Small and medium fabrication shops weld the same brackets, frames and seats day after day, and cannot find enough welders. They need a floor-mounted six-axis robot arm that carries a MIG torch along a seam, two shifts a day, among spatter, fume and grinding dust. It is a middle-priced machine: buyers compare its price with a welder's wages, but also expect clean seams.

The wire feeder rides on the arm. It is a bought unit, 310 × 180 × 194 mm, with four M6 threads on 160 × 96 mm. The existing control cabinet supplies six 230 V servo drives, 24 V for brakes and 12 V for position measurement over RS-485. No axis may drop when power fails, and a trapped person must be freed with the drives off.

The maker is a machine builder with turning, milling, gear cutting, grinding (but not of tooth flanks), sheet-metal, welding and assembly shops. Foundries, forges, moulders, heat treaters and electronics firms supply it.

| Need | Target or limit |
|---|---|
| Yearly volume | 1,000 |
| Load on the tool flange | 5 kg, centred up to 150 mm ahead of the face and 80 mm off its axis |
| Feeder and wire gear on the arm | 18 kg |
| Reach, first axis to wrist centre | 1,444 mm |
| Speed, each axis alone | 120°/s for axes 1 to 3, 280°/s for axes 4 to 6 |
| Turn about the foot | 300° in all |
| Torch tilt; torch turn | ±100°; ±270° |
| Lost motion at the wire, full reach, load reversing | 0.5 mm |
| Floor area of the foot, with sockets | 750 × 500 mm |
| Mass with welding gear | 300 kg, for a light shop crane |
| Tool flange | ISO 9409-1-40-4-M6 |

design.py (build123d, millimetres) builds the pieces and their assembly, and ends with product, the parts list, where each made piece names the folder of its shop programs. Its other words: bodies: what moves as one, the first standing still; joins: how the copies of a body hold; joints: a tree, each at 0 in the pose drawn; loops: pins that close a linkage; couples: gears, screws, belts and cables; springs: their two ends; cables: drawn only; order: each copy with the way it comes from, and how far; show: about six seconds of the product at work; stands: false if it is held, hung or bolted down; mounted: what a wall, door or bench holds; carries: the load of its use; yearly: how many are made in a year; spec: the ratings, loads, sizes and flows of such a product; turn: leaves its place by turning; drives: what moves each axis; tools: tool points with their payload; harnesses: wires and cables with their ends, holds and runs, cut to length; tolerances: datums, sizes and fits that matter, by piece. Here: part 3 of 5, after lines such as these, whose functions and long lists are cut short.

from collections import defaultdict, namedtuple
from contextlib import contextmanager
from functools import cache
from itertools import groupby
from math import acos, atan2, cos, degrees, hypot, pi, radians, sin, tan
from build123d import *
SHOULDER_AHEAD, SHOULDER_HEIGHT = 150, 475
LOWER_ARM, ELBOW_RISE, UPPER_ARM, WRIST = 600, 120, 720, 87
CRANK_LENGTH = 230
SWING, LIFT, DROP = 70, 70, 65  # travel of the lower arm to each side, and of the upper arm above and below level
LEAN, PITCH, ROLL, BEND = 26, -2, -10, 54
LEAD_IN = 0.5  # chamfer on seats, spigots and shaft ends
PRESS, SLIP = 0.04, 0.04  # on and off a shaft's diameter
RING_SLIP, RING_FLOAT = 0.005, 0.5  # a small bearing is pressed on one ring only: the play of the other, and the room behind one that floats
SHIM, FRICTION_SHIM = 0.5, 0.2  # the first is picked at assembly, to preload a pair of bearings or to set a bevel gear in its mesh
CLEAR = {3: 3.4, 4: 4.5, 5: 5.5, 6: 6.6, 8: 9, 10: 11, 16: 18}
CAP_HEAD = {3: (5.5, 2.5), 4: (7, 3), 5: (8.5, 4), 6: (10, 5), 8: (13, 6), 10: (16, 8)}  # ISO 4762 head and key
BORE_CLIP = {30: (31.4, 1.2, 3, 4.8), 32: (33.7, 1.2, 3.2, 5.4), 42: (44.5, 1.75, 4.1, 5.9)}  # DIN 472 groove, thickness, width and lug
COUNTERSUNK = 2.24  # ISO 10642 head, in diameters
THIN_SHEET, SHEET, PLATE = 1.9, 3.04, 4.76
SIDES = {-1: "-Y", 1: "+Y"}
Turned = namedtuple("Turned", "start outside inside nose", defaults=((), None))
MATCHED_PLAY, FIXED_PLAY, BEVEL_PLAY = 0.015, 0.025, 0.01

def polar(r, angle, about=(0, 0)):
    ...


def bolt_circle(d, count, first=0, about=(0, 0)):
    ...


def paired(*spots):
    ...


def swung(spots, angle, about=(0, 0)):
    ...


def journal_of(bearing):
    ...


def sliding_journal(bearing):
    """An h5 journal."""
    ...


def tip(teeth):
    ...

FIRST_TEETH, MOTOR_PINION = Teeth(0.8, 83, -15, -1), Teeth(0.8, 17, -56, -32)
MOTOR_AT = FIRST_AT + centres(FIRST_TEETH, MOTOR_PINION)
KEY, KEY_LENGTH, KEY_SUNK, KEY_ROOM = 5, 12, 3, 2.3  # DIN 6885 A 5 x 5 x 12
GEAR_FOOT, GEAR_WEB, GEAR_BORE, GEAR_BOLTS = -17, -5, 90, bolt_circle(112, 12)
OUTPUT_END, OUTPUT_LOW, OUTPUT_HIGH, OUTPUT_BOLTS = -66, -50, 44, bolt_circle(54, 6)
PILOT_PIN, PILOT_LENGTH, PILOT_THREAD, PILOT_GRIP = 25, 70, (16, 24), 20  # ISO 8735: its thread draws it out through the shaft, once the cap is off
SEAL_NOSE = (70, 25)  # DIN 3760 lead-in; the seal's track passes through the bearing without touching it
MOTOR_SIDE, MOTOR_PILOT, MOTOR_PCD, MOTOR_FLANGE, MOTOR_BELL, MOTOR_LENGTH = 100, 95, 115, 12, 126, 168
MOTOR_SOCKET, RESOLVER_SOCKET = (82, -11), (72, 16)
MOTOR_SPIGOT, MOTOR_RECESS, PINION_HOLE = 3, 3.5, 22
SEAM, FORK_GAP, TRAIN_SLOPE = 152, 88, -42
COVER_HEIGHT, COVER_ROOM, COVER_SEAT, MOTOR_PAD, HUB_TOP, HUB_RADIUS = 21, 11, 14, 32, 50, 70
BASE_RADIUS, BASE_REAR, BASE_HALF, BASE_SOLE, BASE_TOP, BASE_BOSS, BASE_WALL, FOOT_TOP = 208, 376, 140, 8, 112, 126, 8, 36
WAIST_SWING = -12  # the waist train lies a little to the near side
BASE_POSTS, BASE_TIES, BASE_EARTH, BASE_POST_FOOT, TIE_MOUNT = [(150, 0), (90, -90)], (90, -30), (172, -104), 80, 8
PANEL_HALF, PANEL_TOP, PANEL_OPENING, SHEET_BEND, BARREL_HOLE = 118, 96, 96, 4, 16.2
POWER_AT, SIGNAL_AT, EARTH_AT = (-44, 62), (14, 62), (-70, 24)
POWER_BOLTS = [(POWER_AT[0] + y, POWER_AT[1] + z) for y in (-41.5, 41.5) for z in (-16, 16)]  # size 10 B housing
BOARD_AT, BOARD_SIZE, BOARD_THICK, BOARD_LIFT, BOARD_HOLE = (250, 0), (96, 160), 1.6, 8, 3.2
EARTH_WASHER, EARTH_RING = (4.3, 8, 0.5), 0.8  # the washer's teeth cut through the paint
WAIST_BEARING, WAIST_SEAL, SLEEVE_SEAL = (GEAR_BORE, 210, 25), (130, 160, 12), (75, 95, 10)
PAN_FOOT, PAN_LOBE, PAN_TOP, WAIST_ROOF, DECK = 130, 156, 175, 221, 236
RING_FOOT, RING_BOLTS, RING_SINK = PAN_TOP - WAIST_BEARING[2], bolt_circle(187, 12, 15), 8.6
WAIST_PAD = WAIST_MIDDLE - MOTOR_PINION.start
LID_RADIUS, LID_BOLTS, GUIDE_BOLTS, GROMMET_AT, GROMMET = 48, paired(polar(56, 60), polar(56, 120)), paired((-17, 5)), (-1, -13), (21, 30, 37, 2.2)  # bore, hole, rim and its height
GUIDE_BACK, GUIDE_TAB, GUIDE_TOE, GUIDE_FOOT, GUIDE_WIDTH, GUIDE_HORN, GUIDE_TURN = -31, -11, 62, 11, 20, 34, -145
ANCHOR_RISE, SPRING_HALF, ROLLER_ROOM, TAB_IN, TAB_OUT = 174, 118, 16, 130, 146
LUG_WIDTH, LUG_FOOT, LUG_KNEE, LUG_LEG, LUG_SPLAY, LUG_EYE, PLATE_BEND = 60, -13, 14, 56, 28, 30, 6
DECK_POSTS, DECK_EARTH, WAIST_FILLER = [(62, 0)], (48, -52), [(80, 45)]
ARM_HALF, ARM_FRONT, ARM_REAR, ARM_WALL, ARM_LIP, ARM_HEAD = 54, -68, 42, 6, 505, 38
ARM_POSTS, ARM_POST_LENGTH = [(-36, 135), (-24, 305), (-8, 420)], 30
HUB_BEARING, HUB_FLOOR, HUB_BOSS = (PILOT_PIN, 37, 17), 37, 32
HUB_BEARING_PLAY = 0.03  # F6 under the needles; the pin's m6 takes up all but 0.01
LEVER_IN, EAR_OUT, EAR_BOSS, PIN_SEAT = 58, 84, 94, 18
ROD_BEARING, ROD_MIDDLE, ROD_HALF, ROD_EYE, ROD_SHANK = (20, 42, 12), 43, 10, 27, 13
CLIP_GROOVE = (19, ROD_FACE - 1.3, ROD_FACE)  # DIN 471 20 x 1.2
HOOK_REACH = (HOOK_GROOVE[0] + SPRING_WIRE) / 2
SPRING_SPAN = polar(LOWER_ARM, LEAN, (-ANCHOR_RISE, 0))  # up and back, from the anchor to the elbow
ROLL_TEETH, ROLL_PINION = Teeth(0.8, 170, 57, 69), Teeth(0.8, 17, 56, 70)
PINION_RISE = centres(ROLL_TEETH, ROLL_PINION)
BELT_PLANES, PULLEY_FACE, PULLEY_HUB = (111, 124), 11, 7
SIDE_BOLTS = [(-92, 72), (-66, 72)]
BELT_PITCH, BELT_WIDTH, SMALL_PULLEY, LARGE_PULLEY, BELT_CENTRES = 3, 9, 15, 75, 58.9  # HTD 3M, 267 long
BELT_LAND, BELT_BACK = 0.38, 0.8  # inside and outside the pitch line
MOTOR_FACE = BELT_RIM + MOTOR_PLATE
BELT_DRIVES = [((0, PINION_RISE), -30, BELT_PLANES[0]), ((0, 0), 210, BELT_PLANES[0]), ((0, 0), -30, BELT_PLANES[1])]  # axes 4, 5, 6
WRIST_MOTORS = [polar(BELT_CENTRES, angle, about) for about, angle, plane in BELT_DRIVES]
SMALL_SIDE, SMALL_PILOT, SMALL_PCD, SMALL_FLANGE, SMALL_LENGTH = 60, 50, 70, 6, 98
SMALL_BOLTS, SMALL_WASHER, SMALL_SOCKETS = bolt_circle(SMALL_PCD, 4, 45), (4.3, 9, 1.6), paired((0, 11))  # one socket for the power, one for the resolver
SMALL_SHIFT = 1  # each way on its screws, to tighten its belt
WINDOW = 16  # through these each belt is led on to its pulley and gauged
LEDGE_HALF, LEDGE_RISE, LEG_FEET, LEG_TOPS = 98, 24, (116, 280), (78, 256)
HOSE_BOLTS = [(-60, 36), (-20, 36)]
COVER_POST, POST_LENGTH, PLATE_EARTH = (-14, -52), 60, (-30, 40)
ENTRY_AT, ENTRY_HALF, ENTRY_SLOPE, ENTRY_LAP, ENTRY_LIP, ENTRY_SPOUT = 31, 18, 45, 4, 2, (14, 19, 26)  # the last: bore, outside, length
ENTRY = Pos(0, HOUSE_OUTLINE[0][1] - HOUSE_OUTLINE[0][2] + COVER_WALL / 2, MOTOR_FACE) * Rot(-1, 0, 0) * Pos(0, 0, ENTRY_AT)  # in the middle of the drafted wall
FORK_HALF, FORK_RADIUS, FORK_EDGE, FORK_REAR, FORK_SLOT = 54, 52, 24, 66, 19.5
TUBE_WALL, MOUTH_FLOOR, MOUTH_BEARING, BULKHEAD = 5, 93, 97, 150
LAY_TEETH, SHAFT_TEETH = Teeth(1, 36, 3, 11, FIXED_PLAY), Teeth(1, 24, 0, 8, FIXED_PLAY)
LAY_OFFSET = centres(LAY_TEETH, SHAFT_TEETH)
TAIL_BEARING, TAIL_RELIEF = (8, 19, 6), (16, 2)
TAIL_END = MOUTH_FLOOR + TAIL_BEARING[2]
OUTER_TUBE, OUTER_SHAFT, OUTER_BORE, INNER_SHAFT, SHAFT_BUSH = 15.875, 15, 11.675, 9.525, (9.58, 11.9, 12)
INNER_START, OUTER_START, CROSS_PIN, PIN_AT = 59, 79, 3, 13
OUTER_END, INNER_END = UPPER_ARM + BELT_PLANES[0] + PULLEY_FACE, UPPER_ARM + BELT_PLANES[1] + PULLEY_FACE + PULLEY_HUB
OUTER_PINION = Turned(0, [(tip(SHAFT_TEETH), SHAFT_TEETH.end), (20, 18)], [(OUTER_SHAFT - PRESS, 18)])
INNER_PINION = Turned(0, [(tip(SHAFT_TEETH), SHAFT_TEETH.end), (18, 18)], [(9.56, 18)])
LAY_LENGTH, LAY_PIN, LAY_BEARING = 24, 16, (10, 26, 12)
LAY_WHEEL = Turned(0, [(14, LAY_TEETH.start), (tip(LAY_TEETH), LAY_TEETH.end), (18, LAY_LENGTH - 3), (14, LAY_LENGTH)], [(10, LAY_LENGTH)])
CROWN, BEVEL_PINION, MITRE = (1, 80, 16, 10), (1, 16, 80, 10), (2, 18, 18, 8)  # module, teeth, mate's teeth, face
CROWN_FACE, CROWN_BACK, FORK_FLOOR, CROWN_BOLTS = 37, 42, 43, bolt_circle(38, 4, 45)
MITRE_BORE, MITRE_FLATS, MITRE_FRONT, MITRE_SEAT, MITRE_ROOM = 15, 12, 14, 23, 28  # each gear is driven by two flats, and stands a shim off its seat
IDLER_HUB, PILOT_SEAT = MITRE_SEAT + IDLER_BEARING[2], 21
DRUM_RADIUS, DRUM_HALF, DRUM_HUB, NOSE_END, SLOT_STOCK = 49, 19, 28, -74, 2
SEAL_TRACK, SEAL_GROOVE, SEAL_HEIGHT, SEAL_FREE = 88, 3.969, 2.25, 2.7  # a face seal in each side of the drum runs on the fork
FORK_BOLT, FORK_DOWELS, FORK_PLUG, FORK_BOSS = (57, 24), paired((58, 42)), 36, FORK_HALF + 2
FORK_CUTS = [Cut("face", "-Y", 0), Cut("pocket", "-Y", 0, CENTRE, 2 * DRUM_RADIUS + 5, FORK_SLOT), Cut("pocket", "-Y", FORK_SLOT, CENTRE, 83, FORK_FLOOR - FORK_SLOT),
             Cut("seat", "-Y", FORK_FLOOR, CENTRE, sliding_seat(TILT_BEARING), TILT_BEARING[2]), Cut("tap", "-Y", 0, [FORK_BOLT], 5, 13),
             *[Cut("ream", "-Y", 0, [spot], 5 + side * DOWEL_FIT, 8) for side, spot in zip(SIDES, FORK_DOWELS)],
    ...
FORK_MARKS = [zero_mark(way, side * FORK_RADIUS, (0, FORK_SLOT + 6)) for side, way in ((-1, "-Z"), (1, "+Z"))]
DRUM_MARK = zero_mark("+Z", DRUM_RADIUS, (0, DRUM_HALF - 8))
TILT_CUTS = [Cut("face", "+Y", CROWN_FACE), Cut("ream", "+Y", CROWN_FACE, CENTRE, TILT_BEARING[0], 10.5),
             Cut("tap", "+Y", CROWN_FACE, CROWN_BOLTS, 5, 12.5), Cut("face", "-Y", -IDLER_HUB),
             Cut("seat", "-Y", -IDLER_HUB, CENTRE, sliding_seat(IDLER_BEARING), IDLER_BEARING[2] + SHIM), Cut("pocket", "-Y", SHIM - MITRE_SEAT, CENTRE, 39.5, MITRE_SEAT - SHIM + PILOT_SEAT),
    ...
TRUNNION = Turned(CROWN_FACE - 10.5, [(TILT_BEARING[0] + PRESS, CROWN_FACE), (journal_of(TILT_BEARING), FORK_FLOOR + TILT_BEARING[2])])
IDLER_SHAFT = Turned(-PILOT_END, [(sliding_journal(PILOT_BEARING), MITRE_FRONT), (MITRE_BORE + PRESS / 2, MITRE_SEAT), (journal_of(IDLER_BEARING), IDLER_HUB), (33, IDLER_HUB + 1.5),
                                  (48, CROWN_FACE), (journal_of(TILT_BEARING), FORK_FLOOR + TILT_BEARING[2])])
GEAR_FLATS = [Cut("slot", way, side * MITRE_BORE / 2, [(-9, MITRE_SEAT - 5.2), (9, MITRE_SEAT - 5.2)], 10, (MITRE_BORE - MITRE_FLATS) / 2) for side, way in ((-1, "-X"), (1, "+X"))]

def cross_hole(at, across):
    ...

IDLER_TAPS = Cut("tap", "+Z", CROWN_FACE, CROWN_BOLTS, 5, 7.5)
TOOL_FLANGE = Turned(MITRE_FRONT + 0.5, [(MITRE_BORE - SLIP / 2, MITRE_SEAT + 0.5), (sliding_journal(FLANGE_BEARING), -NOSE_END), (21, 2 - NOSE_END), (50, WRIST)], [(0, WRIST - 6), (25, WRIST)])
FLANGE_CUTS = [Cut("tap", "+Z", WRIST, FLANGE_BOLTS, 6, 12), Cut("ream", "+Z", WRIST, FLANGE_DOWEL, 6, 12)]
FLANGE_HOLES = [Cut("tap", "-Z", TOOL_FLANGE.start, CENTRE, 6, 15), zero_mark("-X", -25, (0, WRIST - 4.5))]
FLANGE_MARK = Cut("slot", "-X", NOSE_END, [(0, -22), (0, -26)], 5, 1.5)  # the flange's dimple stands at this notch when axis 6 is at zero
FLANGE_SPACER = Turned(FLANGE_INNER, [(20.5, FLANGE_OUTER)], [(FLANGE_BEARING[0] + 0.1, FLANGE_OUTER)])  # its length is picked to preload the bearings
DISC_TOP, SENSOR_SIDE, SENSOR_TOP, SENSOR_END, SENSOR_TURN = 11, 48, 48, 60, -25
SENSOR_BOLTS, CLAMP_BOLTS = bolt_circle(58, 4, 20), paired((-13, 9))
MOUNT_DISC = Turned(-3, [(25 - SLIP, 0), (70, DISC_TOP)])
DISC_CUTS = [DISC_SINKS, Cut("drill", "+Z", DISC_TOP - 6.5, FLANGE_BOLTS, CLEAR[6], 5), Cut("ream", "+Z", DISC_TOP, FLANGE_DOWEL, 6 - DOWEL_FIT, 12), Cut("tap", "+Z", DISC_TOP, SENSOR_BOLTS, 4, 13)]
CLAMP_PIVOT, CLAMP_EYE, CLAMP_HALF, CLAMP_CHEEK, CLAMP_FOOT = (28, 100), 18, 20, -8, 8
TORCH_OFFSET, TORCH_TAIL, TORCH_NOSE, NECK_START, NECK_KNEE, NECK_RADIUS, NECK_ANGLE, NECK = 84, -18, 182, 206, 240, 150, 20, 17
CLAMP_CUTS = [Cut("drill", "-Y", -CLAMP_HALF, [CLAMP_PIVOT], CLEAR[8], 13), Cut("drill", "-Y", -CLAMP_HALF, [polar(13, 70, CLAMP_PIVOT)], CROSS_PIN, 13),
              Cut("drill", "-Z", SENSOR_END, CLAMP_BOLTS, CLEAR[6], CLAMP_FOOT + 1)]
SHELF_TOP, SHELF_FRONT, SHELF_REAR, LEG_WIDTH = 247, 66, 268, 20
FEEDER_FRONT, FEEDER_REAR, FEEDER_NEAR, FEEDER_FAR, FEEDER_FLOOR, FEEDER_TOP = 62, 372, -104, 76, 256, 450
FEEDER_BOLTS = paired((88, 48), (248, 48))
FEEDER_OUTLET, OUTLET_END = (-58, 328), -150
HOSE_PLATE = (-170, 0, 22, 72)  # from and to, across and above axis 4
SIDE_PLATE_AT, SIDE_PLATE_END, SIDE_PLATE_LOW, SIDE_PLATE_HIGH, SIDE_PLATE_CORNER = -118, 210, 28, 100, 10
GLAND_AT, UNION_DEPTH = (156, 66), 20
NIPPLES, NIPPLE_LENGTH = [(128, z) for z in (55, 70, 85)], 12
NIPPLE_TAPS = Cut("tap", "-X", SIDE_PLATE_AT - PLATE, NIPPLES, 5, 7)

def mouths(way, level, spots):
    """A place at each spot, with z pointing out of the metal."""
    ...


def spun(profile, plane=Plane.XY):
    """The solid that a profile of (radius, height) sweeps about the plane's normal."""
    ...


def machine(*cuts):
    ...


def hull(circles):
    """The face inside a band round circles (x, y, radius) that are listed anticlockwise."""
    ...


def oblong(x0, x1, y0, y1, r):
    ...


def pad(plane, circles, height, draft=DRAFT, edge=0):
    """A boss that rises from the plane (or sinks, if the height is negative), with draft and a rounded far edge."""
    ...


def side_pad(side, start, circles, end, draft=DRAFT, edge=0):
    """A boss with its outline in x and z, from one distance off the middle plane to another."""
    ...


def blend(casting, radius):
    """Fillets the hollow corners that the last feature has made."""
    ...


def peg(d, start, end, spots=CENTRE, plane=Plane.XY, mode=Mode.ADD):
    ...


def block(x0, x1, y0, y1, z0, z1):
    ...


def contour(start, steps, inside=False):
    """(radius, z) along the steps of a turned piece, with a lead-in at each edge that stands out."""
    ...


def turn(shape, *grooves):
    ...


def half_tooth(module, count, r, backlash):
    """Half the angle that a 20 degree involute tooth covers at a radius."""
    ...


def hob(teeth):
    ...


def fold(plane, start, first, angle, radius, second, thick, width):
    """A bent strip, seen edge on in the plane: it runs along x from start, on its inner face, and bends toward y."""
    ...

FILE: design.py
def make_inner_drive_shaft():
    with BuildPart() as shaft:
        peg(INNER_SHAFT, INNER_START, INNER_END)
        machine(cross_hole(INNER_START + 18 - PIN_AT, INNER_SHAFT))
    return shaft.part


def make_outer_pinion():
    with BuildPart() as pinion:
        turn(OUTER_PINION)
        hob(SHAFT_TEETH)
    return pinion.part


def make_inner_pinion():
    with BuildPart() as pinion:
        turn(INNER_PINION)
        machine(cross_hole(PIN_AT, 18))
        hob(SHAFT_TEETH)
    return pinion.part


# ================================================================ wrist
def make_lay_wheel():
    with BuildPart() as wheel:
        turn(LAY_WHEEL)
        machine(cross_hole(LAY_PIN, 18))
        hob(LAY_TEETH)
    return wheel.part


def fork_room():
    land = FORK_SLOT - SLOT_STOCK
    with BuildPart() as room:
        for side in SIDES:  # the nose of the tilt body swings back to here
            add(side_pad(1, 0, [(0, 0, 24), (*polar(70, side * 65), 24), (-50, side * 56, 24), (-50, 0, 24)][::side], FORK_SLOT + 1.5, 2))
        add(side_pad(1, FORK_SLOT + 1.5, [(0, 0, DRUM_RADIUS)], land, 5), mode=Mode.SUBTRACT)  # the seal's track
        add(side_pad(1, 0, [(0, 0, DRUM_RADIUS - 1)], land, 2))
        add(side_pad(1, land, [(0, 0, 39)], FORK_FLOOR - 2, 3))
    return room.part


@cache
def fork_half_casting():
    with BuildPart() as fork:
        add(side_pad(1, 0, [(0, 0, FORK_RADIUS), (2 * FORK_REAR, 0, FORK_RADIUS)], FORK_HALF, edge=FORK_EDGE))
        add(side_pad(1, FORK_FLOOR, [(0, 0, 46)], FORK_BOSS, 38, 3))  # round boss about the plug
        add(fork_room(), mode=Mode.SUBTRACT)
    return fork.part


def make_fork_half():
    with BuildPart() as fork:
        add(fork_half_casting())
        split(bisect_by=Plane.YZ.offset(FORK_REAR), keep=Keep.BOTTOM)
        machine(*FORK_CUTS, *FORK_MARKS)
    return fork.part


def mitre_room():
    """Open to the idler's hub"""
    with BuildPart() as room:
        Sphere(MITRE_ROOM, rotation=(90, 0, 0))
        split(bisect_by=Plane.XZ.offset(3 - PILOT_SEAT))
        peg(36, 0, IDLER_HUB, plane=Plane.XZ)
    return room.part


@cache
def tilt_body_casting():
    with BuildPart() as body:
        for side, hub in ((-1, IDLER_HUB), (1, CROWN_FACE)):
            add(side_pad(side, 0, [(0, 0, DRUM_RADIUS)], DRUM_HALF + SLOT_STOCK, 2))
            add(side_pad(side, 0, [(0, 0, DRUM_HUB)], hub, 2))
            blend(body, 2)
        add(spun([(0, NOSE_END), (23, NOSE_END), (18.5, -62), (18.5, -30), (0, -30)], Plane.YZ))
        add(mitre_room(), mode=Mode.SUBTRACT)
    return body.part


def make_tilt_body():
    with BuildPart() as body:
        add(tilt_body_casting())
        machine(*TILT_CUTS, DRUM_MARK, FLANGE_MARK)
    return body.part


def make_trunnion():
    with BuildPart() as pin:
        turn(TRUNNION)
    return pin.part


def make_idler_shaft():
    with BuildPart() as shaft:
        turn(IDLER_SHAFT)
        machine(IDLER_TAPS, *GEAR_FLATS)
    return shaft.part


def make_tool_flange():
    with BuildPart() as flange:
        turn(TOOL_FLANGE)
        machine(*FLANGE_CUTS, *FLANGE_HOLES, *GEAR_FLATS)
    return flange.part


def make_flange_spacer():
    with BuildPart() as spacer:
        turn(FLANGE_SPACER)
    return spacer.part


# ================================================================ mounts of the welding gear
def make_mount_disc():
    with BuildPart() as disc:
        turn(MOUNT_DISC)
        machine(*DISC_CUTS)
    return disc.part


def clamp_outlines():
    """Cheek and foot of the torch clamp, in x and z."""
    return hull([(2, SENSOR_END + 4, 4), (20, SENSOR_END + 2, 2), (*CLAMP_PIVOT, CLAMP_EYE)]), hull(oblong(-22, 22, SENSOR_END, SENSOR_END + CLAMP_FOOT, 2))


def make_torch_clamp():
    cheek, foot = clamp_outlines()
    with BuildPart() as clamp:
        with BuildSketch(Plane.XZ.offset(CLAMP_HALF)) as side:
            add([cheek, foot])
            fillet(side.vertices().sort_by_distance((-2, SENSOR_END + CLAMP_FOOT))[0], 10)
        extrude(amount=-CLAMP_HALF - CLAMP_CHEEK)
        extrude(Plane.XZ * foot, amount=CLAMP_HALF, both=True)
        machine(*CLAMP_CUTS)
    return clamp.part


def leg_outline(top, foot, knee):
    """One leg of the feeder bracket, in x and height; it hangs from the knee."""
    return hull([(foot, ELBOW_RISE + LEDGE_RISE, LEG_WIDTH / 2), (top, knee - 14, LEG_WIDTH / 2)]) + Pos(top, knee - 7) * Face.make_rect(LEG_WIDTH, 14)


def shelf_outline():
    with BuildSketch() as shelf:
        add(hull(oblong(SHELF_FRONT, SHELF_REAR, -84, 84, 2)))
        with Locations(*[(top, 0) for top in LEG_TOPS]):
            Rectangle(LEG_WIDTH, 2 * (LEDGE_HALF - PLATE_BEND))
        add(hull(oblong(SHELF_FRONT + 38, SHELF_REAR - 36, -58, 58, 10)), mode=Mode.SUBTRACT)
        with Locations(*FEEDER_BOLTS):
            Circle(CLEAR[6] / 2, mode=Mode.SUBTRACT)
    return shelf.sketch


def make_feeder_bracket():
    knee = SHELF_TOP - PLATE - PLATE_BEND
    with BuildPart() as bracket:
        extrude(Plane.XY.offset(SHELF_TOP) * shelf_outline(), amount=-PLATE)
        for side in SIDES:
            for top, foot in zip(LEG_TOPS, LEG_FEET):
                edge = Plane.XZ.offset(-side * (LEDGE_HALF - PLATE_BEND)) * Pos(top, SHELF_TOP - PLATE / 2) * Face.make_rect(LEG_WIDTH, PLATE)
                revolve(edge, Axis((0, side * (LEDGE_HALF - PLATE_BEND), knee), (-side, 0, 0)), 90)
                extrude(Plane.XZ.offset(-side * LEDGE_HALF) * leg_outline(top, foot, knee), amount=PLATE, dir=(0, side, 0))
                peg(CLEAR[6], -LEDGE_HALF - PLATE, LEDGE_HALF + PLATE, [(foot, ELBOW_RISE + LEDGE_RISE)], Plane.XZ, Mode.SUBTRACT)
    return bracket.part


def hose_plate_outline():
    with BuildSketch() as outline:
        add(hull(oblong(*HOSE_PLATE, 5)))
        with Locations(*HOSE_BOLTS, (HOSE_PLATE[0] + 10, 31), (HOSE_PLATE[0] + 28, 31), (HOSE_PLATE[0] + 28, 50)):
            Circle(CLEAR[6] / 2, mode=Mode.SUBTRACT)
    return outline.sketch


def make_hose_plate():
    with BuildPart() as plate:
        extrude(hose_plate_outline(), amount=PLATE)
    return plate.part


def make_side_plate():
    edge_on = Plane((0, 0, (SIDE_PLATE_LOW + SIDE_PLATE_HIGH) / 2), x_dir=(-1, 0, 0), z_dir=(0, 0, -1))
    start = SIDE_BOLTS[1][0] + 12
    with BuildPart() as plate:
        add(fold(edge_on, (-start, EAR_OUT + PLATE), start - SIDE_PLATE_AT - PLATE_BEND, 90, PLATE_BEND, SIDE_PLATE_END - EAR_OUT - PLATE - PLATE_BEND, PLATE, SIDE_PLATE_HIGH - SIDE_PLATE_LOW))
        fillet(plate.faces().sort_by(Axis.Y)[-1].edges().filter_by(Axis.X), SIDE_PLATE_CORNER)
        peg(CLEAR[6], -EAR_OUT - PLATE, -EAR_OUT, SIDE_BOLTS, Plane.XZ, Mode.SUBTRACT)
        peg(BARREL_HOLE, SIDE_PLATE_AT - PLATE, SIDE_PLATE_AT, [GLAND_AT], Plane.YZ, Mode.SUBTRACT)
        machine(NIPPLE_TAPS)
    return plate.part


# ================================================================ bought parts
def hexagon(across, start, end, mode=Mode.ADD):
    extrude(Face(Wire.make_polygon([(*polar(across / 2 / cos(pi / 6), 60 * k), start) for k in range(6)])), amount=end - start, dir=(0, 0, 1), mode=mode)


def seam(plane, circles, width=1):
    """The line where two parts of a bought unit's case meet."""
    outer, inner = (pad(plane, [(x, y, r + side * width) for x, y, r in circles], width, 0) for side in (1, -1))
    add(outer - inner, mode=Mode.SUBTRACT)


def screw_heads(places, d):
    with BuildPart(mode=Mode.PRIVATE) as head:
        turn(Turned(-1, [(d, 2)]))
        hexagon(d / 2 - 0.5, 0.4, 2, Mode.SUBTRACT)
    add([place * head.part for place in places])


@cache
def make_cap_screw(d, length):
    head, key = CAP_HEAD[d]
    with BuildPart() as screw:
        add(spun([(0, -length), (0.4 * d, -length), (d / 2, 0.1 * d - length), (d / 2, 0), (head / 2, 0), (head / 2, 0.9 * d), (head / 2 - 0.1 * d, d), (0, d)]))
        hexagon(key, 0.45 * d, d, Mode.SUBTRACT)
    return screw.part


def make_sunk_screw(d, length):
    r = d / 2
    with BuildPart() as screw:
        add(spun([(0, -length), (r - 0.5, -length), (r, 0.5 - length), (r, r - COUNTERSUNK * r), (COUNTERSUNK * r, 0), (0, 0)]))
        hexagon(d - 2, -0.44 * d, 0, Mode.SUBTRACT)
    return screw.part


def make_keeper_screw():
    with BuildPart() as screw:  # ISO 7380
        add(spun([(0, -8), (1.15, -8), (1.5, -7.6), (1.5, 0), (2.85, 0), (2.85, 0.25), (2.5, 0.8), (1.15, 1.65), (0, 1.65)]))
        hexagon(2, 0.6, 1.65, Mode.SUBTRACT)
    return screw.part


def make_mitre_screw():
    with BuildPart() as screw:  # DIN 7984
        turn(Turned(-16, [(6, 0), (10, 4)]))
        hexagon(4, 1, 4, Mode.SUBTRACT)
    return screw.part


def make_earth_washer():
    bore, outside, thick = EARTH_WASHER
    with BuildPart() as washer:  # DIN 6797 A
        with BuildSketch():
            Circle(outside / 2)
            Circle(bore / 2, mode=Mode.SUBTRACT)
            with PolarLocations(outside / 2, 8):
                Rectangle(1.8, 1, mode=Mode.SUBTRACT)
        extrude(amount=thick)
    return washer.part


def make_grease_nipple():
    with BuildPart() as nipple:  # DIN 71412 A
        add(spun([(0, -5.5), (2.4, -5.5), (3, -4.9), (3, 3), (2.45, 4.4), (2.45, 5.8), (3.25, 6.8), (3.25, 7.9), (1.6, 10.5), (0, 10.5)]))
        hexagon(7, 0, 3)
        peg(2.5, -5.5, 3, mode=Mode.SUBTRACT)
    return nipple.part


def make_small_nut():
    with BuildPart() as nut:  # ISO 10511
        hexagon(7, 0, 3.2)
        add(spun([(0, 3.2), (3.3, 3.2), (3.3, 4.5), (2.8, 5), (0, 5)]))
        peg(4, 0, 5, mode=Mode.SUBTRACT)
    return nut.part


def make_spring_bolt():
    with BuildPart() as bolt:  # ISO 7379: the shoulder stands on z = 0
        turn(Turned(-16, [(10, 0), (11.98, ROLLER_ROOM), (18, ROLLER_ROOM + 9)]))
        hexagon(6, ROLLER_ROOM + 4, ROLLER_ROOM + 9, Mode.SUBTRACT)
    return bolt.part


def make_oil_plug():
    with BuildPart() as plug:  # DIN 908
        turn(Turned(-12, [(12, 0), (17, 3)]))
        hexagon(6, -4, 3, Mode.SUBTRACT)
    return plug.part


@cache
def make_pin(d, length):
    with BuildPart() as pin:
        turn(Turned(-length / 2, [(d, length / 2)]))
    return pin.part


def make_pilot_pin():
    d, depth = PILOT_THREAD
    with BuildPart() as pin:  # ISO 8735
        turn(Turned(0, [(PILOT_PIN, PILOT_LENGTH)], [(0, PILOT_LENGTH - depth), (d, PILOT_LENGTH)], (PILOT_PIN - 1, 15)))
    return pin.part


def make_hub_bearing():
    bore, outside, width = HUB_BEARING
    with BuildPart() as ring:  # its needles run on the hardened pin
        turn(Turned(0, [(outside, width)], [(bore + HUB_BEARING_PLAY, width)]))
    return ring.part


def make_key():
    with BuildPart() as key:
        with BuildSketch(Plane.YZ):
            SlotOverall(KEY_LENGTH, KEY, rotation=90)
        extrude(amount=KEY)
    return key.part


@cache
def make_bush(bore, outside, length):
    with BuildPart() as bush:
        peg(outside, 0, length)
        peg(bore, 0, length, mode=Mode.SUBTRACT)
    return bush.part


def make_circlip():
    with BuildPart() as clip:  # DIN 471
        with BuildSketch():
            with Locations((0, 0.5)):
                Circle(11.6)
            with Locations((0, -9.4)):
                RectangleRounded(11.6, 7, 1.5)
            Circle(CLIP_GROOVE[0] / 2, mode=Mode.SUBTRACT)
            Rectangle(3.6, 16, align=(Align.CENTER, Align.MAX), mode=Mode.SUBTRACT)
            with Locations((-3.8, -10.8), (3.8, -10.8)):
                Circle(1, mode=Mode.SUBTRACT)
        extrude(amount=1.2)
    return clip.part


def make_bore_circlip(bearing):
    groove, thick, width, lug = BORE_CLIP[bearing[1]]
    eyes = [polar((groove - lug) / 2 - 0.1, side * 22 - 90) for side in SIDES]
    with BuildPart() as clip:  # DIN 472
        with BuildSketch():
            Circle(groove / 2)
            with Locations((0, -0.2 * width)):
                Circle(groove / 2 - 0.8 * width, mode=Mode.SUBTRACT)
            Rectangle(2 * eyes[1][0], groove, align=(Align.CENTER, Align.MAX), mode=Mode.SUBTRACT)
            with Locations(*eyes):
                Circle(lug / 2 - 0.1)
                Circle(1, mode=Mode.SUBTRACT)
        extrude(amount=thick)
    return clip.part


def make_shaft_bush():
    with BuildPart() as bush:
        add(make_bush(*SHAFT_BUSH))
        add(Pos(0, 0, -1.9) * make_bush(SHAFT_BUSH[0], 14.5, 1.9))  # thrust flange
    return bush.part


def make_friction_shim():
    with BuildPart() as shim:
        add(make_bush(PILOT_PIN + 0.2, SEAL_NOSE[0], FRICTION_SHIM))
        peg(CLEAR[10], 0, FRICTION_SHIM, OUTPUT_BOLTS, mode=Mode.SUBTRACT)
    return shim.part


@cache
def make_o_ring(bore, cord):
    with BuildPart() as ring:
        Torus((bore + cord) / 2, cord / 2)
    return ring.part


@cache
def make_lock_nut(thread, outside, width):
    with BuildPart() as nut:
        turn(Turned(0, [(outside - 5, 1.5), (outside, width)], [(thread, width)]))
        add([Rot(0, 0, 90 * k) * block(outside / 2 - 2, outside, -2.5, 2.5, 0, width) for k in range(4)], mode=Mode.SUBTRACT)
    return nut.part


@cache
def make_post(thread, across, length, male=True):
    """Hexagon spacer, tapped at the top, with a stud or a second tapped hole at z = 0."""
    with BuildPart() as post:
        hexagon(across, 0, length)
        peg(thread, length - 2 * thread, length, mode=Mode.SUBTRACT)
        if male:
            peg(thread, -1.5 * thread, 0)
        else:
            peg(thread, 0, 2 * thread, mode=Mode.SUBTRACT)
    return post.part


def make_tie_mount():
    with BuildPart() as mount:  # the bundle lies on it along y
        add(pad(Plane.XY, oblong(-6, 6, -8, 8, 1.5), TIE_MOUNT, 0))
        add(block(-6, 6, -3, 3, TIE_MOUNT - 5, TIE_MOUNT - 2), mode=Mode.SUBTRACT)
        peg(6, -9, 0)
    return mount.part


def raceway(bore, outside, width, taper):
    """Where the two rings of a bearing part; the rolling row is drawn as a ridge on the inner ring."""
    middle, depth = (bore + outside) / 4, min((outside - bore) / 10, width / 4)
    if taper:
        return [(middle - depth / 4, 0), (middle + 1.5 * depth, width)]
    return [(middle - depth / 2, 0), (middle - depth / 2, width / 4), (middle + depth / 2, width / 2), (middle - depth / 2, 0.75 * width), (middle - depth / 2, width)]


@cache
def make_outer_ring(bore, outside, width, taper=False, bolted=False):
    with BuildPart() as ring:
        add(spun(contour(0, [(outside - SLIP * bolted, width)]) + [(r + 0.05, z) for r, z in raceway(bore, outside, width, taper)][::-1]))
    return ring.part


@cache
def make_inner_ring(bore, outside, width, taper=False):
    with BuildPart() as ring:
        add(spun(contour(0, [(bore, width)], True)[::-1] + [(r - 0.05, z) for r, z in raceway(bore, outside, width, taper)]))
    return ring.part


def make_waist_outer_ring():
    with BuildPart() as ring:
        add(make_outer_ring(*WAIST_BEARING, bolted=True))
        with Locations(*[(*spot, WAIST_BEARING[2]) for spot in RING_BOLTS]):
            CounterBoreHole(CLEAR[8] / 2, 7, RING_SINK)
    return ring.part


def make_waist_inner_ring():
    with BuildPart() as ring:
        add(make_inner_ring(*WAIST_BEARING))
        peg(CLEAR[8], 0, WAIST_BEARING[2], GEAR_BOLTS, mode=Mode.SUBTRACT)
    return ring.part


@cache
def make_seal(shaft, outside, width):
    r, h = shaft / 2, (outside - shaft) / 2
    section = [(0.22, 0), (0.93, 0), (1, 0.1), (1, 0.9), (0.93, 1), (0.72, 1), (0.72, 0.28), (0.36, 0.28), (0.36, 0.95), (0.23, 0.95), (0, 0.72)]
    with BuildPart() as seal:  # the open side faces the oil at +z
        add(spun([(r + a * h, b * width) for a, b in section]))
    return seal.part


def make_wrist_seal():
    heel, half = (SEAL_TRACK + SEAL_GROOVE) / 2, SEAL_HEIGHT / 2
    lip = [(heel, half - 0.15), (heel - 1.2, half - 0.15), (heel - 2.6, SEAL_FREE / 2), (heel - 3, SEAL_FREE / 2), (heel - 3, SEAL_FREE / 2 - 0.5), (heel - 1, half - 0.7)]
    with BuildPart() as seal:  # a U, open to the grease
        add(spun([(r, half + z) for r, z in lip] + [(r, half - z) for r, z in lip[::-1]]))
    return seal.part


def make_grommet():
    bore, hole, rim, high = GROMMET
    with BuildPart() as grommet:
        turn(Turned(-high, [(rim, 0), (hole, SHEET), (rim, SHEET + high)], [(bore, SHEET + high)]))
    return grommet.part


def make_window_plug():
    with BuildPart() as plug:
        turn(Turned(-9, [(WINDOW + 1.2, -6.5), (WINDOW, 0), (WINDOW + 3, 1.5)], [(WINDOW - 3, 0), (0, 1.5)]))
    return plug.part


def make_main_motor():
    half, corners = MOTOR_SIDE / 2, bolt_circle(MOTOR_PCD, 4, 45)
    with BuildPart() as motor:
        add(pad(Plane.XY, oblong(-half, half, -half, half, 10), MOTOR_FLANGE, 0))
        add(pad(Plane.XY, oblong(-half, half, -half, half, 36), MOTOR_BELL, 0))
        peg(15, MOTOR_FLANGE, MOTOR_BELL, corners, mode=Mode.SUBTRACT)  # flutes for the screws
        add(pad(Plane.XY.offset(MOTOR_BELL), oblong(-half - 4, half + 4, -half - 4, half + 4, 18), MOTOR_LENGTH - MOTOR_BELL, 0, 4))  # brake and resolver
        add(pad(Plane.XY.offset(MOTOR_LENGTH), [(0, 0, 36)], 5, 20, 2))
        add(pad(Plane.XY.offset(MOTOR_BELL + 8), oblong(40, 98, -24, 24, 8), 30, 0, 3))  # terminal box
        for z in (MOTOR_FLANGE + 14, MOTOR_BELL - 26):  # the stator lies between two end shields
            seam(Plane.XY.offset(z), oblong(-half, half, -half, half, 36))
        seam(Plane.XY.offset(MOTOR_LENGTH - 7), oblong(-half - 4, half + 4, -half - 4, half + 4, 18))  # the lid
        screw_heads(standing(HOME, bolt_circle(88, 4), MOTOR_LENGTH) + standing(HOME, paired((88, 14)), MOTOR_LENGTH - 4), 7)
        peg(23, MOTOR_BELL, MOTOR_BELL + 8, [MOTOR_SOCKET])
        peg(12, MOTOR_BELL, MOTOR_BELL + 8, [RESOLVER_SOCKET])
        peg(MOTOR_PILOT - SLIP, -MOTOR_SPIGOT, 0)
        peg(CLEAR[8], 0, MOTOR_FLANGE, corners, mode=Mode.SUBTRACT)
        peg(14, MOTOR_BELL, MOTOR_LENGTH, corners, mode=Mode.SUBTRACT)  # screws and driver pass straight
        add(spun([(0, -3), (9.55, -3), (9.55, 19.8), (25.5, 19.8), (25.5, 110.2), (7.55, 110.2), (7.55, 151), (0, 151)]), mode=Mode.SUBTRACT)
    return motor.part


def make_main_rotor():
    with BuildPart() as rotor:
        turn(Turned(MOTOR_PINION.start, [(tip(MOTOR_PINION), MOTOR_PINION.end), (13.8, -22), (19, 20), (50, 110), (15, 150)]))
        hob(MOTOR_PINION)
    return rotor.part


def make_wrist_motor():
    half = SMALL_SIDE / 2
    with BuildPart() as motor:
        add(pad(Plane.XY, oblong(-half, half, -half, half, 5), SMALL_FLANGE, 0))
        add(pad(Plane.XY, oblong(-half, half, -half, half, 16), SMALL_LENGTH, 0, 2))
        peg(10, SMALL_FLANGE, SMALL_LENGTH, SMALL_BOLTS, mode=Mode.SUBTRACT)
        peg(4 + 2 * SMALL_SHIFT, 0, SMALL_FLANGE, SMALL_BOLTS, mode=Mode.SUBTRACT)
        peg(SMALL_PILOT, -2.5, 0)
        add([pad(Plane.XY.offset(SMALL_LENGTH), swung(oblong(-8, 8, -6, 6, 1), 0, spot), 2, 0) for spot in SMALL_SOCKETS])
        add(spun([(0, -3), (4.05, -3), (4.05, 11.8), (14.5, 11.8), (14.5, 60.2), (4.05, 60.2), (4.05, 85), (0, 85)]), mode=Mode.SUBTRACT)
    return motor.part


def make_wrist_rotor():
    with BuildPart() as rotor:
        turn(Turned(-34, [(8, 12), (28, 60), (8, 84)]))
    return rotor.part


def pitch_radius(teeth):
    return teeth * BELT_PITCH / (2 * pi)


@cache
def make_pulley(teeth, bore, cone=False):
    """Teeth from z = 0, then the hub. It is slit to clamp on the shaft, or holds a cone bush whose screws lie in the free face."""
    r = pitch_radius(teeth) - BELT_LAND
    with BuildPart() as pulley:
        with BuildSketch():
            Circle(r)
            with PolarLocations(r - 0.3, teeth):
                Circle(0.95, mode=Mode.SUBTRACT)
        extrude(amount=PULLEY_FACE)
        peg(bore + (16 if cone else 10), PULLEY_FACE, PULLEY_FACE + PULLEY_HUB)
        if teeth == LARGE_PULLEY:  # its flanges keep the belt in place while the plain small pulley enters
            for z in (0, PULLEY_FACE - 0.7):
                peg(2 * r + 3, z, z + 0.7)
        peg(bore, 0, PULLEY_FACE + PULLEY_HUB, mode=Mode.SUBTRACT)
        if cone:
            add(make_bush(bore + 13, bore + 14, 1), mode=Mode.SUBTRACT)
            with BuildSketch():
                with PolarLocations(bore / 2 + 3.5, 3):
                    RegularPolygon(1.25, 6, major_radius=False)
            extrude(amount=2, mode=Mode.SUBTRACT)
        add(block(0, bore / 2 + 6.5, -0.5, 0.5, 0 if cone else PULLEY_FACE + 1, PULLEY_FACE + PULLEY_HUB), mode=Mode.SUBTRACT)
    return pulley.part


def make_belt():
    loop = lambda out: [(0, 0, pitch_radius(LARGE_PULLEY) + out), (BELT_CENTRES, 0, pitch_radius(SMALL_PULLEY) + out)]
    with BuildPart() as belt:  # drawn from its land to its back, without teeth
        add(pad(Plane.XY.offset(1), loop(BELT_BACK), BELT_WIDTH, 0))
        add(pad(Plane.XY.offset(1), loop(-BELT_LAND), BELT_WIDTH, 0), mode=Mode.SUBTRACT)
    return belt.part

def bevel(gear, behind, before):
    """Straight bevel teeth with their apex at the origin; behind and before close the section round the hub."""
    module, count, mate, face = gear
    cone = atan2(count, mate)
    reach = module * count / 2 / sin(cone)
    back = reach * tan(cone)  # radius of the equivalent spur wheel
    at = lambda h, k=1: (k * (reach * sin(cone) + h * cos(cone)), k * (reach * cos(cone) - h * sin(cone)))
    toe = 1 - face / reach
    add(spun([at(-1.4 * module, toe), at(module, toe), at(module), at(-1.4 * module), *behind, *before]))
    flank = []
    for r in (back + module * h for h in ((-1.25, 0, 1.2) if count > mate else (-1.25, -0.7, -0.35, 0, 0.4, 0.8, 1.2))):  # the flanks are drawn in facets
        gap = pi * module / (2 * back) - half_tooth(module, 2 * back / module, r, BEVEL_PLAY)
        flank.append((r * sin(gap), r * cos(gap) - back))
    outline = flank + [(-across, h) for across, h in flank[::-1]]
    small, large = ([(at(h, k)[0], across * k, at(h, k)[1]) for across, h in outline] for k in (toe - 0.02, 1.02))
    sides = [(small[k - 1], small[k], large[k], large[k - 1]) for k in range(len(outline))]
    space = Solid(Shell([Face(Wire.make_polygon(corners)) for corners in (small, large, *sides)]))
    add([Rot(0, 0, 360 * (k + 0.5) / count) * space for k in range(count)], mode=Mode.SUBTRACT)


def make_crown_wheel():
    face, back, boss = CROWN_FACE - LAY_OFFSET, CROWN_BACK - LAY_OFFSET, FORK_FLOOR - SHIM - LAY_OFFSET
    with BuildPart() as wheel:
        bevel(CROWN, [(39.7, back), (9.5, back), (9.5, boss), (7.52, boss)], [(7.52, face), (28, face)])
        with Locations(*[(*spot, back) for spot in CROWN_BOLTS]):
            CounterSinkHole(CLEAR[5] / 2, 5.6, counter_sink_angle=90)
    return wheel.part


def make_bevel_pinion():
    seat, shoulder = FORK_REAR - LAY_BEARING[2], MOUTH_FLOOR - RING_FLOAT
    with BuildPart() as pinion:
        bevel(BEVEL_PINION, [(6.6, seat), (5, seat), (5, shoulder), (0, shoulder)], [(0, 30.2)])
        peg(journal_of(LAY_BEARING), seat, FORK_REAR)
        peg(sliding_journal(TAIL_BEARING), shoulder, TAIL_END)
        chamfer(pinion.edges().sort_by(Axis.Z)[-1], LEAD_IN)
        machine(cross_hole(FORK_REAR + LAY_PIN, 10), cross_hole(FORK_REAR + LAY_LENGTH - LAY_PIN, 10))
    return pinion.part


def make_mitre_gear():
    with BuildPart() as gear:
        bevel(MITRE, [(12, MITRE_SEAT - SHIM), (0, MITRE_SEAT - SHIM)], [(0, MITRE_FRONT), (10, MITRE_FRONT)])
        with BuildSketch():
            Circle(MITRE_BORE / 2)
            Rectangle(MITRE_FLATS, MITRE_BORE + 1, mode=Mode.INTERSECT)
        extrude(amount=MITRE_SEAT, mode=Mode.SUBTRACT)
    return gear.part


def make_wrist_plug():
    with BuildPart() as plug:
        turn(Turned(-3.5, [(24.1, -1.5), (FORK_PLUG - 0.4, 0.5)]))
        hexagon(6, -2, 0.5, Mode.SUBTRACT)
    return plug.part


def make_collision_sensor():
    half = SENSOR_SIDE / 2
    with BuildPart() as sensor:
        peg(66, DISC_TOP, DISC_TOP + 3)
        add(pad(Plane.XY.offset(DISC_TOP + 3), swung(oblong(-half, half, -half, half, 3), SENSOR_TURN), SENSOR_TOP - DISC_TOP - 3, 0, 1))
        peg(11, DISC_TOP + 3, SENSOR_TOP, SENSOR_BOLTS, mode=Mode.SUBTRACT)
        peg(CLEAR[4], DISC_TOP, DISC_TOP + 3, SENSOR_BOLTS, mode=Mode.SUBTRACT)
    return sensor.part


def make_sensor_boot():
    with BuildPart() as boot:
        turn(Turned(SENSOR_TOP, [(46, SENSOR_TOP + 4), (40, SENSOR_TOP + 7), (45, SENSOR_END)]))
        peg(6, SENSOR_END - 10, SENSOR_END, CLAMP_BOLTS, mode=Mode.SUBTRACT)
    return boot.part


def make_torch_body():
    x, axis = TORCH_OFFSET, Plane.XY.shift_origin((TORCH_OFFSET, 0, 0))
    with BuildPart() as torch:
        add(spun([(0, TORCH_TAIL), (17, TORCH_TAIL), (20, TORCH_TAIL + 4), (21, 18), (19.5, 19), (21, 20), (22, 60), (0, 60)], axis))  # hose sleeve
        add(pad(Plane.XY.offset(44), oblong(x - 23, x + 23, -23, 23, 9), 20, 0))
        add(pad(Plane.XY.offset(62), oblong(x - 36, x + 22, -24, 24, 5), 96, 0, 3))  # pull drive
        add(pad(Plane.XY.offset(158), oblong(x - 28, x + 18, -20, 20, 5), TORCH_NOSE - 158, 0, 2))
        add(pad(Plane.YZ.offset(x + 20), oblong(-19, 19, 66, 128, 3), 11, 0, 2))  # keypad
        add(side_pad(1, CLAMP_CHEEK, [(*CLAMP_PIVOT, 17), (x - 30, 84, 14), (x - 30, 122, 10)], 14, 0))  # holder
        peg(30, 40, 64, [(x - 34, 0)])  # drive motor
        seam(Plane.YZ.offset(x - 20), oblong(-24, 24, 62, 158, 3))
        screw_heads(mouths("-Y", -21, [(x, 35)]), 6)
        peg(8, -14, -CLAMP_CHEEK, [CLAMP_PIVOT], Plane.XZ, Mode.SUBTRACT)
        peg(CROSS_PIN, 0, -CLAMP_CHEEK, CLAMP_CUTS[1].spots, Plane.XZ, Mode.SUBTRACT)
    return torch.part


def make_torch_key():
    with BuildPart() as key:
        add(pad(Plane.YZ.offset(TORCH_OFFSET + 31), oblong(-5, 5, 76, 120, 2), 2.5, 0, 1))
        peg(6, 32.5, 34, [(0, 85), (0, 111)], Plane.YZ.offset(TORCH_OFFSET), Mode.SUBTRACT)  # a finger dent at each end of the rocker
    return key.part


def make_torch_knob():
    with BuildPart() as knob:  # sets the wire's speed, or the rolls' pressure
        turn(Turned(0, [(17, 1.5), (13, 4)]))
        add(block(-7, 7, -0.8, 0.8, 2.5, 4), mode=Mode.SUBTRACT)
    return knob.part


def make_neck_nut():
    with BuildPart() as nut:
        turn(Turned(TORCH_NOSE, [(26, NECK_START - 4), (28, NECK_START)], [(6, NECK_START)]))
    return nut.part


def make_torch_neck():
    with BuildPart() as neck:
        with BuildSketch(Plane.XY.offset(NECK_KNEE)) as tube:
            Circle(NECK / 2)
            Circle(3, mode=Mode.SUBTRACT)
        revolve(axis=Axis((-NECK_RADIUS, 0, NECK_KNEE), (0, -1, 0)), revolution_arc=NECK_ANGLE)
        extrude(tube.sketch, amount=NECK_START - NECK_KNEE)
    return neck.part


def make_gas_nozzle():
    with BuildPart() as nozzle:
        add(spun([(0.6, 0), (12, 0), (12, 18), (13, 19), (13, 24), (12, 25), (12, 28), (13, 29), (13, 33), (12, 34), (11, 58), (11.6, 59), (11.6, 62), (9.8, 63),
                  (9, 78), (7.5, 78), (8, 40), (4, 40), (3, 80), (0.6, 80)]))  # with the contact tip inside
    return nozzle.part


def make_wire_feeder():
    front, near = Plane.YZ.offset(FEEDER_FRONT + 6), Plane.XZ.offset(-FEEDER_NEAR - 4)
    with BuildPart() as feeder:
        with BuildSketch(near) as case:
            add(hull([(FEEDER_FRONT + 20, FEEDER_FLOOR + 16, 16), (FEEDER_REAR - 16, FEEDER_FLOOR + 16, 16), (FEEDER_REAR - 60, FEEDER_TOP - 64, 60), (FEEDER_FRONT + 26, FEEDER_TOP - 26, 22)]))
        extrude(amount=FEEDER_NEAR - FEEDER_FAR + 8)
        fillet(feeder.faces().filter_by(Axis.Y).edges(), 10)
        with BuildPart() as lid:  # the lid sweeps down over both sides
            with BuildSketch(near.offset(4)) as skirt:
                Polygon((FEEDER_FRONT, 376), (FEEDER_FRONT + 26, 376), (FEEDER_FRONT + 70, 296), (FEEDER_REAR - 24, 296), (FEEDER_REAR - 24, 376), (FEEDER_REAR + 4, 376),
                        (FEEDER_REAR + 4, FEEDER_TOP), (FEEDER_FRONT, FEEDER_TOP), align=None)
                for corner, radius in (((FEEDER_FRONT + 70, 296), 60), ((FEEDER_REAR + 4, FEEDER_TOP), 62), ((FEEDER_FRONT, FEEDER_TOP), 24)):
                    fillet(skirt.vertices().sort_by_distance(corner)[0], radius)
            extrude(amount=FEEDER_NEAR - FEEDER_FAR)
            fillet([edge for edge in lid.faces().sort_by(Axis.Y)[0].edges() if edge.center().Z > 380], 12)
            add(pad(Plane.YZ, [(FEEDER_NEAR, 260, 8), (FEEDER_FAR - 8, 260, 8), (FEEDER_FAR - 70, FEEDER_TOP - 69, 70), (FEEDER_NEAR, FEEDER_TOP - 7, 8)], 400, 0), mode=Mode.INTERSECT)
        add([pad(near.offset(1), [(x + 14, 318, 6), (x, 426, 6)], 4, 0) for x in (160, 202, 244)], mode=Mode.SUBTRACT)  # flutes
        add([pad(near.offset(-2), [(150, 282, 3), (300, 282, 3)], 3, 0), pad(near.offset(1), [(334, 322, 4), (334, 384, 4)], 4, 0)], mode=Mode.SUBTRACT)
        seam(Plane.XY.offset(FEEDER_FLOOR + 17), oblong(FEEDER_FRONT + 4, FEEDER_REAR, FEEDER_NEAR + 4, FEEDER_FAR - 4, 10), 1.5)  # the floor pan
        add(pad(near.offset(-10), oblong(FEEDER_REAR - 22, FEEDER_REAR + 8, 384, 408, 4), 18, 0, 2))  # catch
        add(pad(front.offset(-3), [(-90, 402, 4), (4, 402, 4)], -4, 0), mode=Mode.SUBTRACT)  # finger groove in the lid
        add(pad(front, oblong(-84, -30, 296, 366, 6), -12, 0, 2))
        add(spun([(0, OUTLET_END), (22, OUTLET_END), (22, -122), (20, -121), (20, -118), (23, -117), (23, -94), (21, -93), (25, -90), (25, -20), (28, -16),
                  (28, 40), (22, 44), (22, FEEDER_FRONT), (0, FEEDER_FRONT)], Plane.YZ.shift_origin((0, *FEEDER_OUTLET))))  # torch connector
        add([pad(front, [(y, z, r)], -length, 0, 5) for y, z, r, length in ((8, 322, 23, 110), (22, 280, 17, 84))])  # control and water plugs
        screw_heads(mouths("-Y", FEEDER_OUTLET[0] - 28, [(8, FEEDER_OUTLET[1])]) + mouths("-Y", 5, [(36, 280)]), 8)
        peg(24, SHELF_TOP, FEEDER_FLOOR + 6, FEEDER_BOLTS)
        peg(6, SHELF_TOP, SHELF_TOP + 14, FEEDER_BOLTS, mode=Mode.SUBTRACT)
    return feeder.part


@cache
def make_panel_unit(head, high, deep, bore=0):
    """A socket, button or union with an M16 barrel, its collar on z = 0."""
    with BuildPart() as unit:
        turn(Turned(-deep, [(16, 0), (head, 3), (13, high)], [(bore, high)]))
    return unit.part


def make_blanking_nipple():
    with BuildPart() as nipple:
        turn(Turned(-5, [(5, 4), (4, NIPPLE_LENGTH)]))
        hexagon(8, 0, 4)
    return nipple.part


def make_panel_nut():
    with BuildPart() as nut:
        hexagon(19, -2.8, 0)
        peg(16, -2.8, 0, mode=Mode.SUBTRACT)
    return nut.part


def make_power_socket():
    with BuildPart() as socket:
        add(pad(Plane.XY, oblong(-46.5, 46.5, -21.5, 21.5, 4), 4, 0))
        add(pad(Plane.XY, oblong(-36.5, 36.5, -21, 21, 4), 26, 0))
        add(pad(Plane.XY, oblong(-32, 32, -17, 17, 2), -12, 0))
        add(pad(Plane.XY.offset(14), oblong(-33, 33, -17.5, 17.5, 2), 12, 0), mode=Mode.SUBTRACT)
        peg(CLEAR[4], 0, 4, swung(POWER_BOLTS, 0, (-POWER_AT[0], -POWER_AT[1])), mode=Mode.SUBTRACT)
    return socket.part


def make_battery():
    with BuildPart() as battery:
        add(pad(Plane.XY, oblong(-16, 16, -28, 28, 4), 17, 0, 2))
        add(pad(Plane.XY, [(0, -34, 5), (0, 34, 5)], 2, 0))
        peg(CLEAR[3], 0, 2, paired((0, 34)), mode=Mode.SUBTRACT)
    return battery.part


# ================================================================ where the links stand
HOME, FLIP, ACROSS, ALONG = Pos(), Rot(180, 0, 0), Rot(-90, 0, 0), Plane.YZ.location  # the last two lay z along y and along x
WAIST, GUIDE = Rot(0, 0, WAIST_SWING), Rot(0, 0, GUIDE_TURN)
PANEL = Pos(BASE_REAR + SHEET, 0, 0) * ALONG
BOARD = Pos(*BOARD_AT, BASE_SOLE + BOARD_LIFT)
SHOULDER = Pos(-SHOULDER_AHEAD, 0, SHOULDER_HEIGHT)
BOXES = {side: SHOULDER * Rot(0, -TRAIN_SLOPE, 0) * Rot(-90 * side, 0, 0) * Pos(0, 0, SEAM) for side in SIDES}
LOWER = SHOULDER * Rot(0, LEAN, 0)
UPPER = LOWER * Pos(0, 0, LOWER_ARM) * Rot(0, PITCH - LEAN, 0)
CRANK = SHOULDER * Rot(0, PITCH, 0) * ACROSS
CRANK_PIN, LEVER_PIN = CRANK * Pos(CRANK_LENGTH, 0, 0), UPPER * ACROSS * Pos(CRANK_LENGTH, 0, 0)
ROD = CRANK_PIN * Pos(0, 0, ROD_MIDDLE) * Rot(0, 0, LEAN - PITCH - 90) * FLIP
SPRINGS = {side: SHOULDER * Pos(0, side * SPRING_HALF, ANCHOR_RISE) * Rot(0, degrees(atan2(*SPRING_SPAN[::-1])), 0) * Pos(0, 0, -HOOK_REACH) for side in SIDES}
HOUSE = UPPER * Pos(0, 0, ELBOW_RISE) * ALONG
RAIL = LOWER * Plane.XZ.offset(ARM_HALF - ARM_WALL - ARM_POST_LENGTH - THIN_SHEET).location
GLAND = HOUSE * ENTRY * Rot(-ENTRY_SLOPE, 0, 0)
ROLLED = HOUSE * Rot(0, 0, ROLL)
TUBE = UPPER * Pos(-UPPER_ARM, 0, ELBOW_RISE) * Rot(ROLL, 0, 0)
HALVES = {1: TUBE, -1: TUBE * FLIP}
TILT = TUBE * Rot(0, -BEND, 0)
IDLER_TURN = 40  # its mitre gear meshes, and the teeth on both drive shafts stand in line
IDLER = TILT * ACROSS * FLIP * Rot(0, 0, IDLER_TURN)
FLANGE = TILT * Rot(0, -90, 0)
TOOL = FLANGE * Pos(0, 0, WRIST)
TORCH = TOOL * Pos(TORCH_OFFSET, 0, 0)
NOZZLE = TORCH * Pos(-NECK_RADIUS, 0, NECK_KNEE) * Rot(0, -NECK_ANGLE, 0) * Pos(NECK_RADIUS, 0, 0)

PLACES, BODIES, JOINS, JOINTS, COUPLES, LOOPS, BENCHES = defaultdict(list), defaultdict(list), [], [], [], [], [[]]


def at(frame, *spot):
    return [round(value, 3) for value in (frame * Pos(*spot)).position]


def toward(frame, *way):
    return [round(value, 6) for value in (frame * Pos(*way)).position - frame.position]


def standing(frame, spots, height=0):
    return [frame * Pos(*spot, height) for spot in spots]


def carried(frame, places):
    return [frame * place for place in places]


def meshed(angle, teeth, mate, direction=0):
    """How a gear stands when its mate has a tooth at the angle."""
    return direction + 180 + ((direction - angle) * teeth.count + 180) / mate.count


def locate(name, body, place, join=None, how="press"):
    PLACES[name].append(place)
    copy = f"{name}-{len(PLACES[name])}"
    BODIES[body].append(copy)
    if join:
        JOINS.append([copy, join, how])
    return copy


def way_in(place, moves):
    """The moves that take a copy out of its place, in its own frame; a number is a move along z."""
    path = [toward(place, *(move if isinstance(move, tuple) else (0, 0, move))) for move in moves]
    if len(path) == 1:
        travel = Vector(path[0]).length
        return {"from": [round(value / travel, 5) for value in path[0]], "travel": round(travel)}
    return {"path": path} if path else {}


def put(copies, place, *moves):
    BENCHES[-1].append({"put": copies, **way_in(place, moves)})


def fit(name, body, places, *moves, join=None, how="press"):
    for _, batch in groupby(places if isinstance(places, list) else [places], lambda place: way_in(place, moves)):
        batch = list(batch)
        put(copies := [locate(name, body, place, join, how) for place in batch], batch[0], *moves)
    return copies[-1]


@contextmanager
def bench(name, place, *moves):
    """What is fitted within is built aside, and then goes in as one."""
    BENCHES.append([])
    yield
    steps = BENCHES.pop()
    BENCHES[-1].append({"group": name, "steps": steps})
    put(["@" + name], place, *moves)


def bearing(name, place, travel, outer_body, seat, inner_body, shaft):
    put([locate(f"{name} outer ring", outer_body, place, seat), locate(f"{name} inner ring", inner_body, place, shaft)], place, travel)


def hinge(name, on, moves, place, **more):
    JOINTS.append({"name": name, "type": "hinge", "on": on, "moves": moves, "at": at(place), "axis": toward(place, 0, 0, 1), **more})


def geared(body, on, place, drive, ratio, between, **more):
    hinge(body, on, body, place)
    COUPLES.append({"follows": body, "drive": drive, "ratio": ratio, "between": between, **more})


def key_place(shaft, seat):
    return shaft * Pos(seat.level - seat.depth, 0, (seat.spots[0][1] + seat.spots[1][1]) / 2)


def earth_stud(body, place, travel=60):
    fit("Earth washer", body, place, travel)
    fit("Earth screw", body, place * Pos(0, 0, EARTH_WASHER[2] + EARTH_RING), travel)


# ================================================================ where the drives stand
MAIN_MOTORS = [WAIST * Pos(MOTOR_AT, 0, WAIST_PAD) * Rot(0, 0, 180), *[box * Pos(MOTOR_AT, 0, MOTOR_PAD) for box in BOXES.values()]]
PINION = HOUSE * Pos(0, PINION_RISE, 0) * Rot(0, 0, meshed(ROLL, ROLL_TEETH, ROLL_PINION, 90))
CROWN_RATIO = CROWN[1] / BEVEL_PINION[1]
LAY_ANGLES = {side: 180 / BEVEL_PINION[1] - CROWN_RATIO * crown for side, crown in ((1, -BEND), (-1, BEND + IDLER_TURN))}
LAYS = {side: HALVES[side] * ALONG * Pos(LAY_OFFSET, 0, 0) * Rot(0, 0, angle) for side, angle in LAY_ANGLES.items()}
OUTER, INNER = (HALVES[side] * ALONG * Rot(0, 0, meshed(angle, LAY_TEETH, SHAFT_TEETH, 180)) for side, angle in LAY_ANGLES.items())
CROSSWISE = Rot(0, 90, 0)
BELTS = [HOUSE * Pos(*about, plane) * Rot(0, 0, angle) for about, angle, plane in BELT_DRIVES]
SMALL_MOTORS = standing(HOUSE, WRIST_MOTORS, MOTOR_FACE)
EARTHS = [Pos(*BASE_EARTH, BASE_POST_FOOT) * FLIP, Pos(*DECK_EARTH, DECK), HOUSE * Pos(*PLATE_EARTH, MOTOR_FACE), PANEL * Pos(*EARTH_AT, -SHEET) * FLIP]

hinge("waist", "base", "frame", Pos(0, 0, PAN_TOP), range=[-170, 170])
hinge("shoulder", "frame", "lower arm", SHOULDER * ACROSS, range=[-SWING - LEAN, SWING - LEAN])
hinge("elbow", "lower arm", "upper arm", UPPER * ACROSS, range=[-DROP + LEAN - PITCH, LIFT + LEAN - PITCH])
hinge("roll", "upper arm", "tube", HOUSE, range=[-150 - ROLL, 150 - ROLL])
hinge("bend", "tube", "tilt body", TUBE * ACROSS, range=[-115 + BEND, 115 + BEND])  # for the bare flange: near its ends the torch must be turned away from the tube
hinge("turn", "tilt body", "flange", TOOL, range=[-300, 300])
hinge("crank", "frame", "crank", CRANK * Pos(0, 0, SEAM))
hinge("tie rod", "crank", "tie rod", CRANK_PIN * Pos(0, 0, ROD_MIDDLE))
LOOPS.append({"between": ["tie rod", "upper arm"], "at": at(LEVER_PIN, 0, 0, ROD_MIDDLE), "axis": [0, 1, 0]})
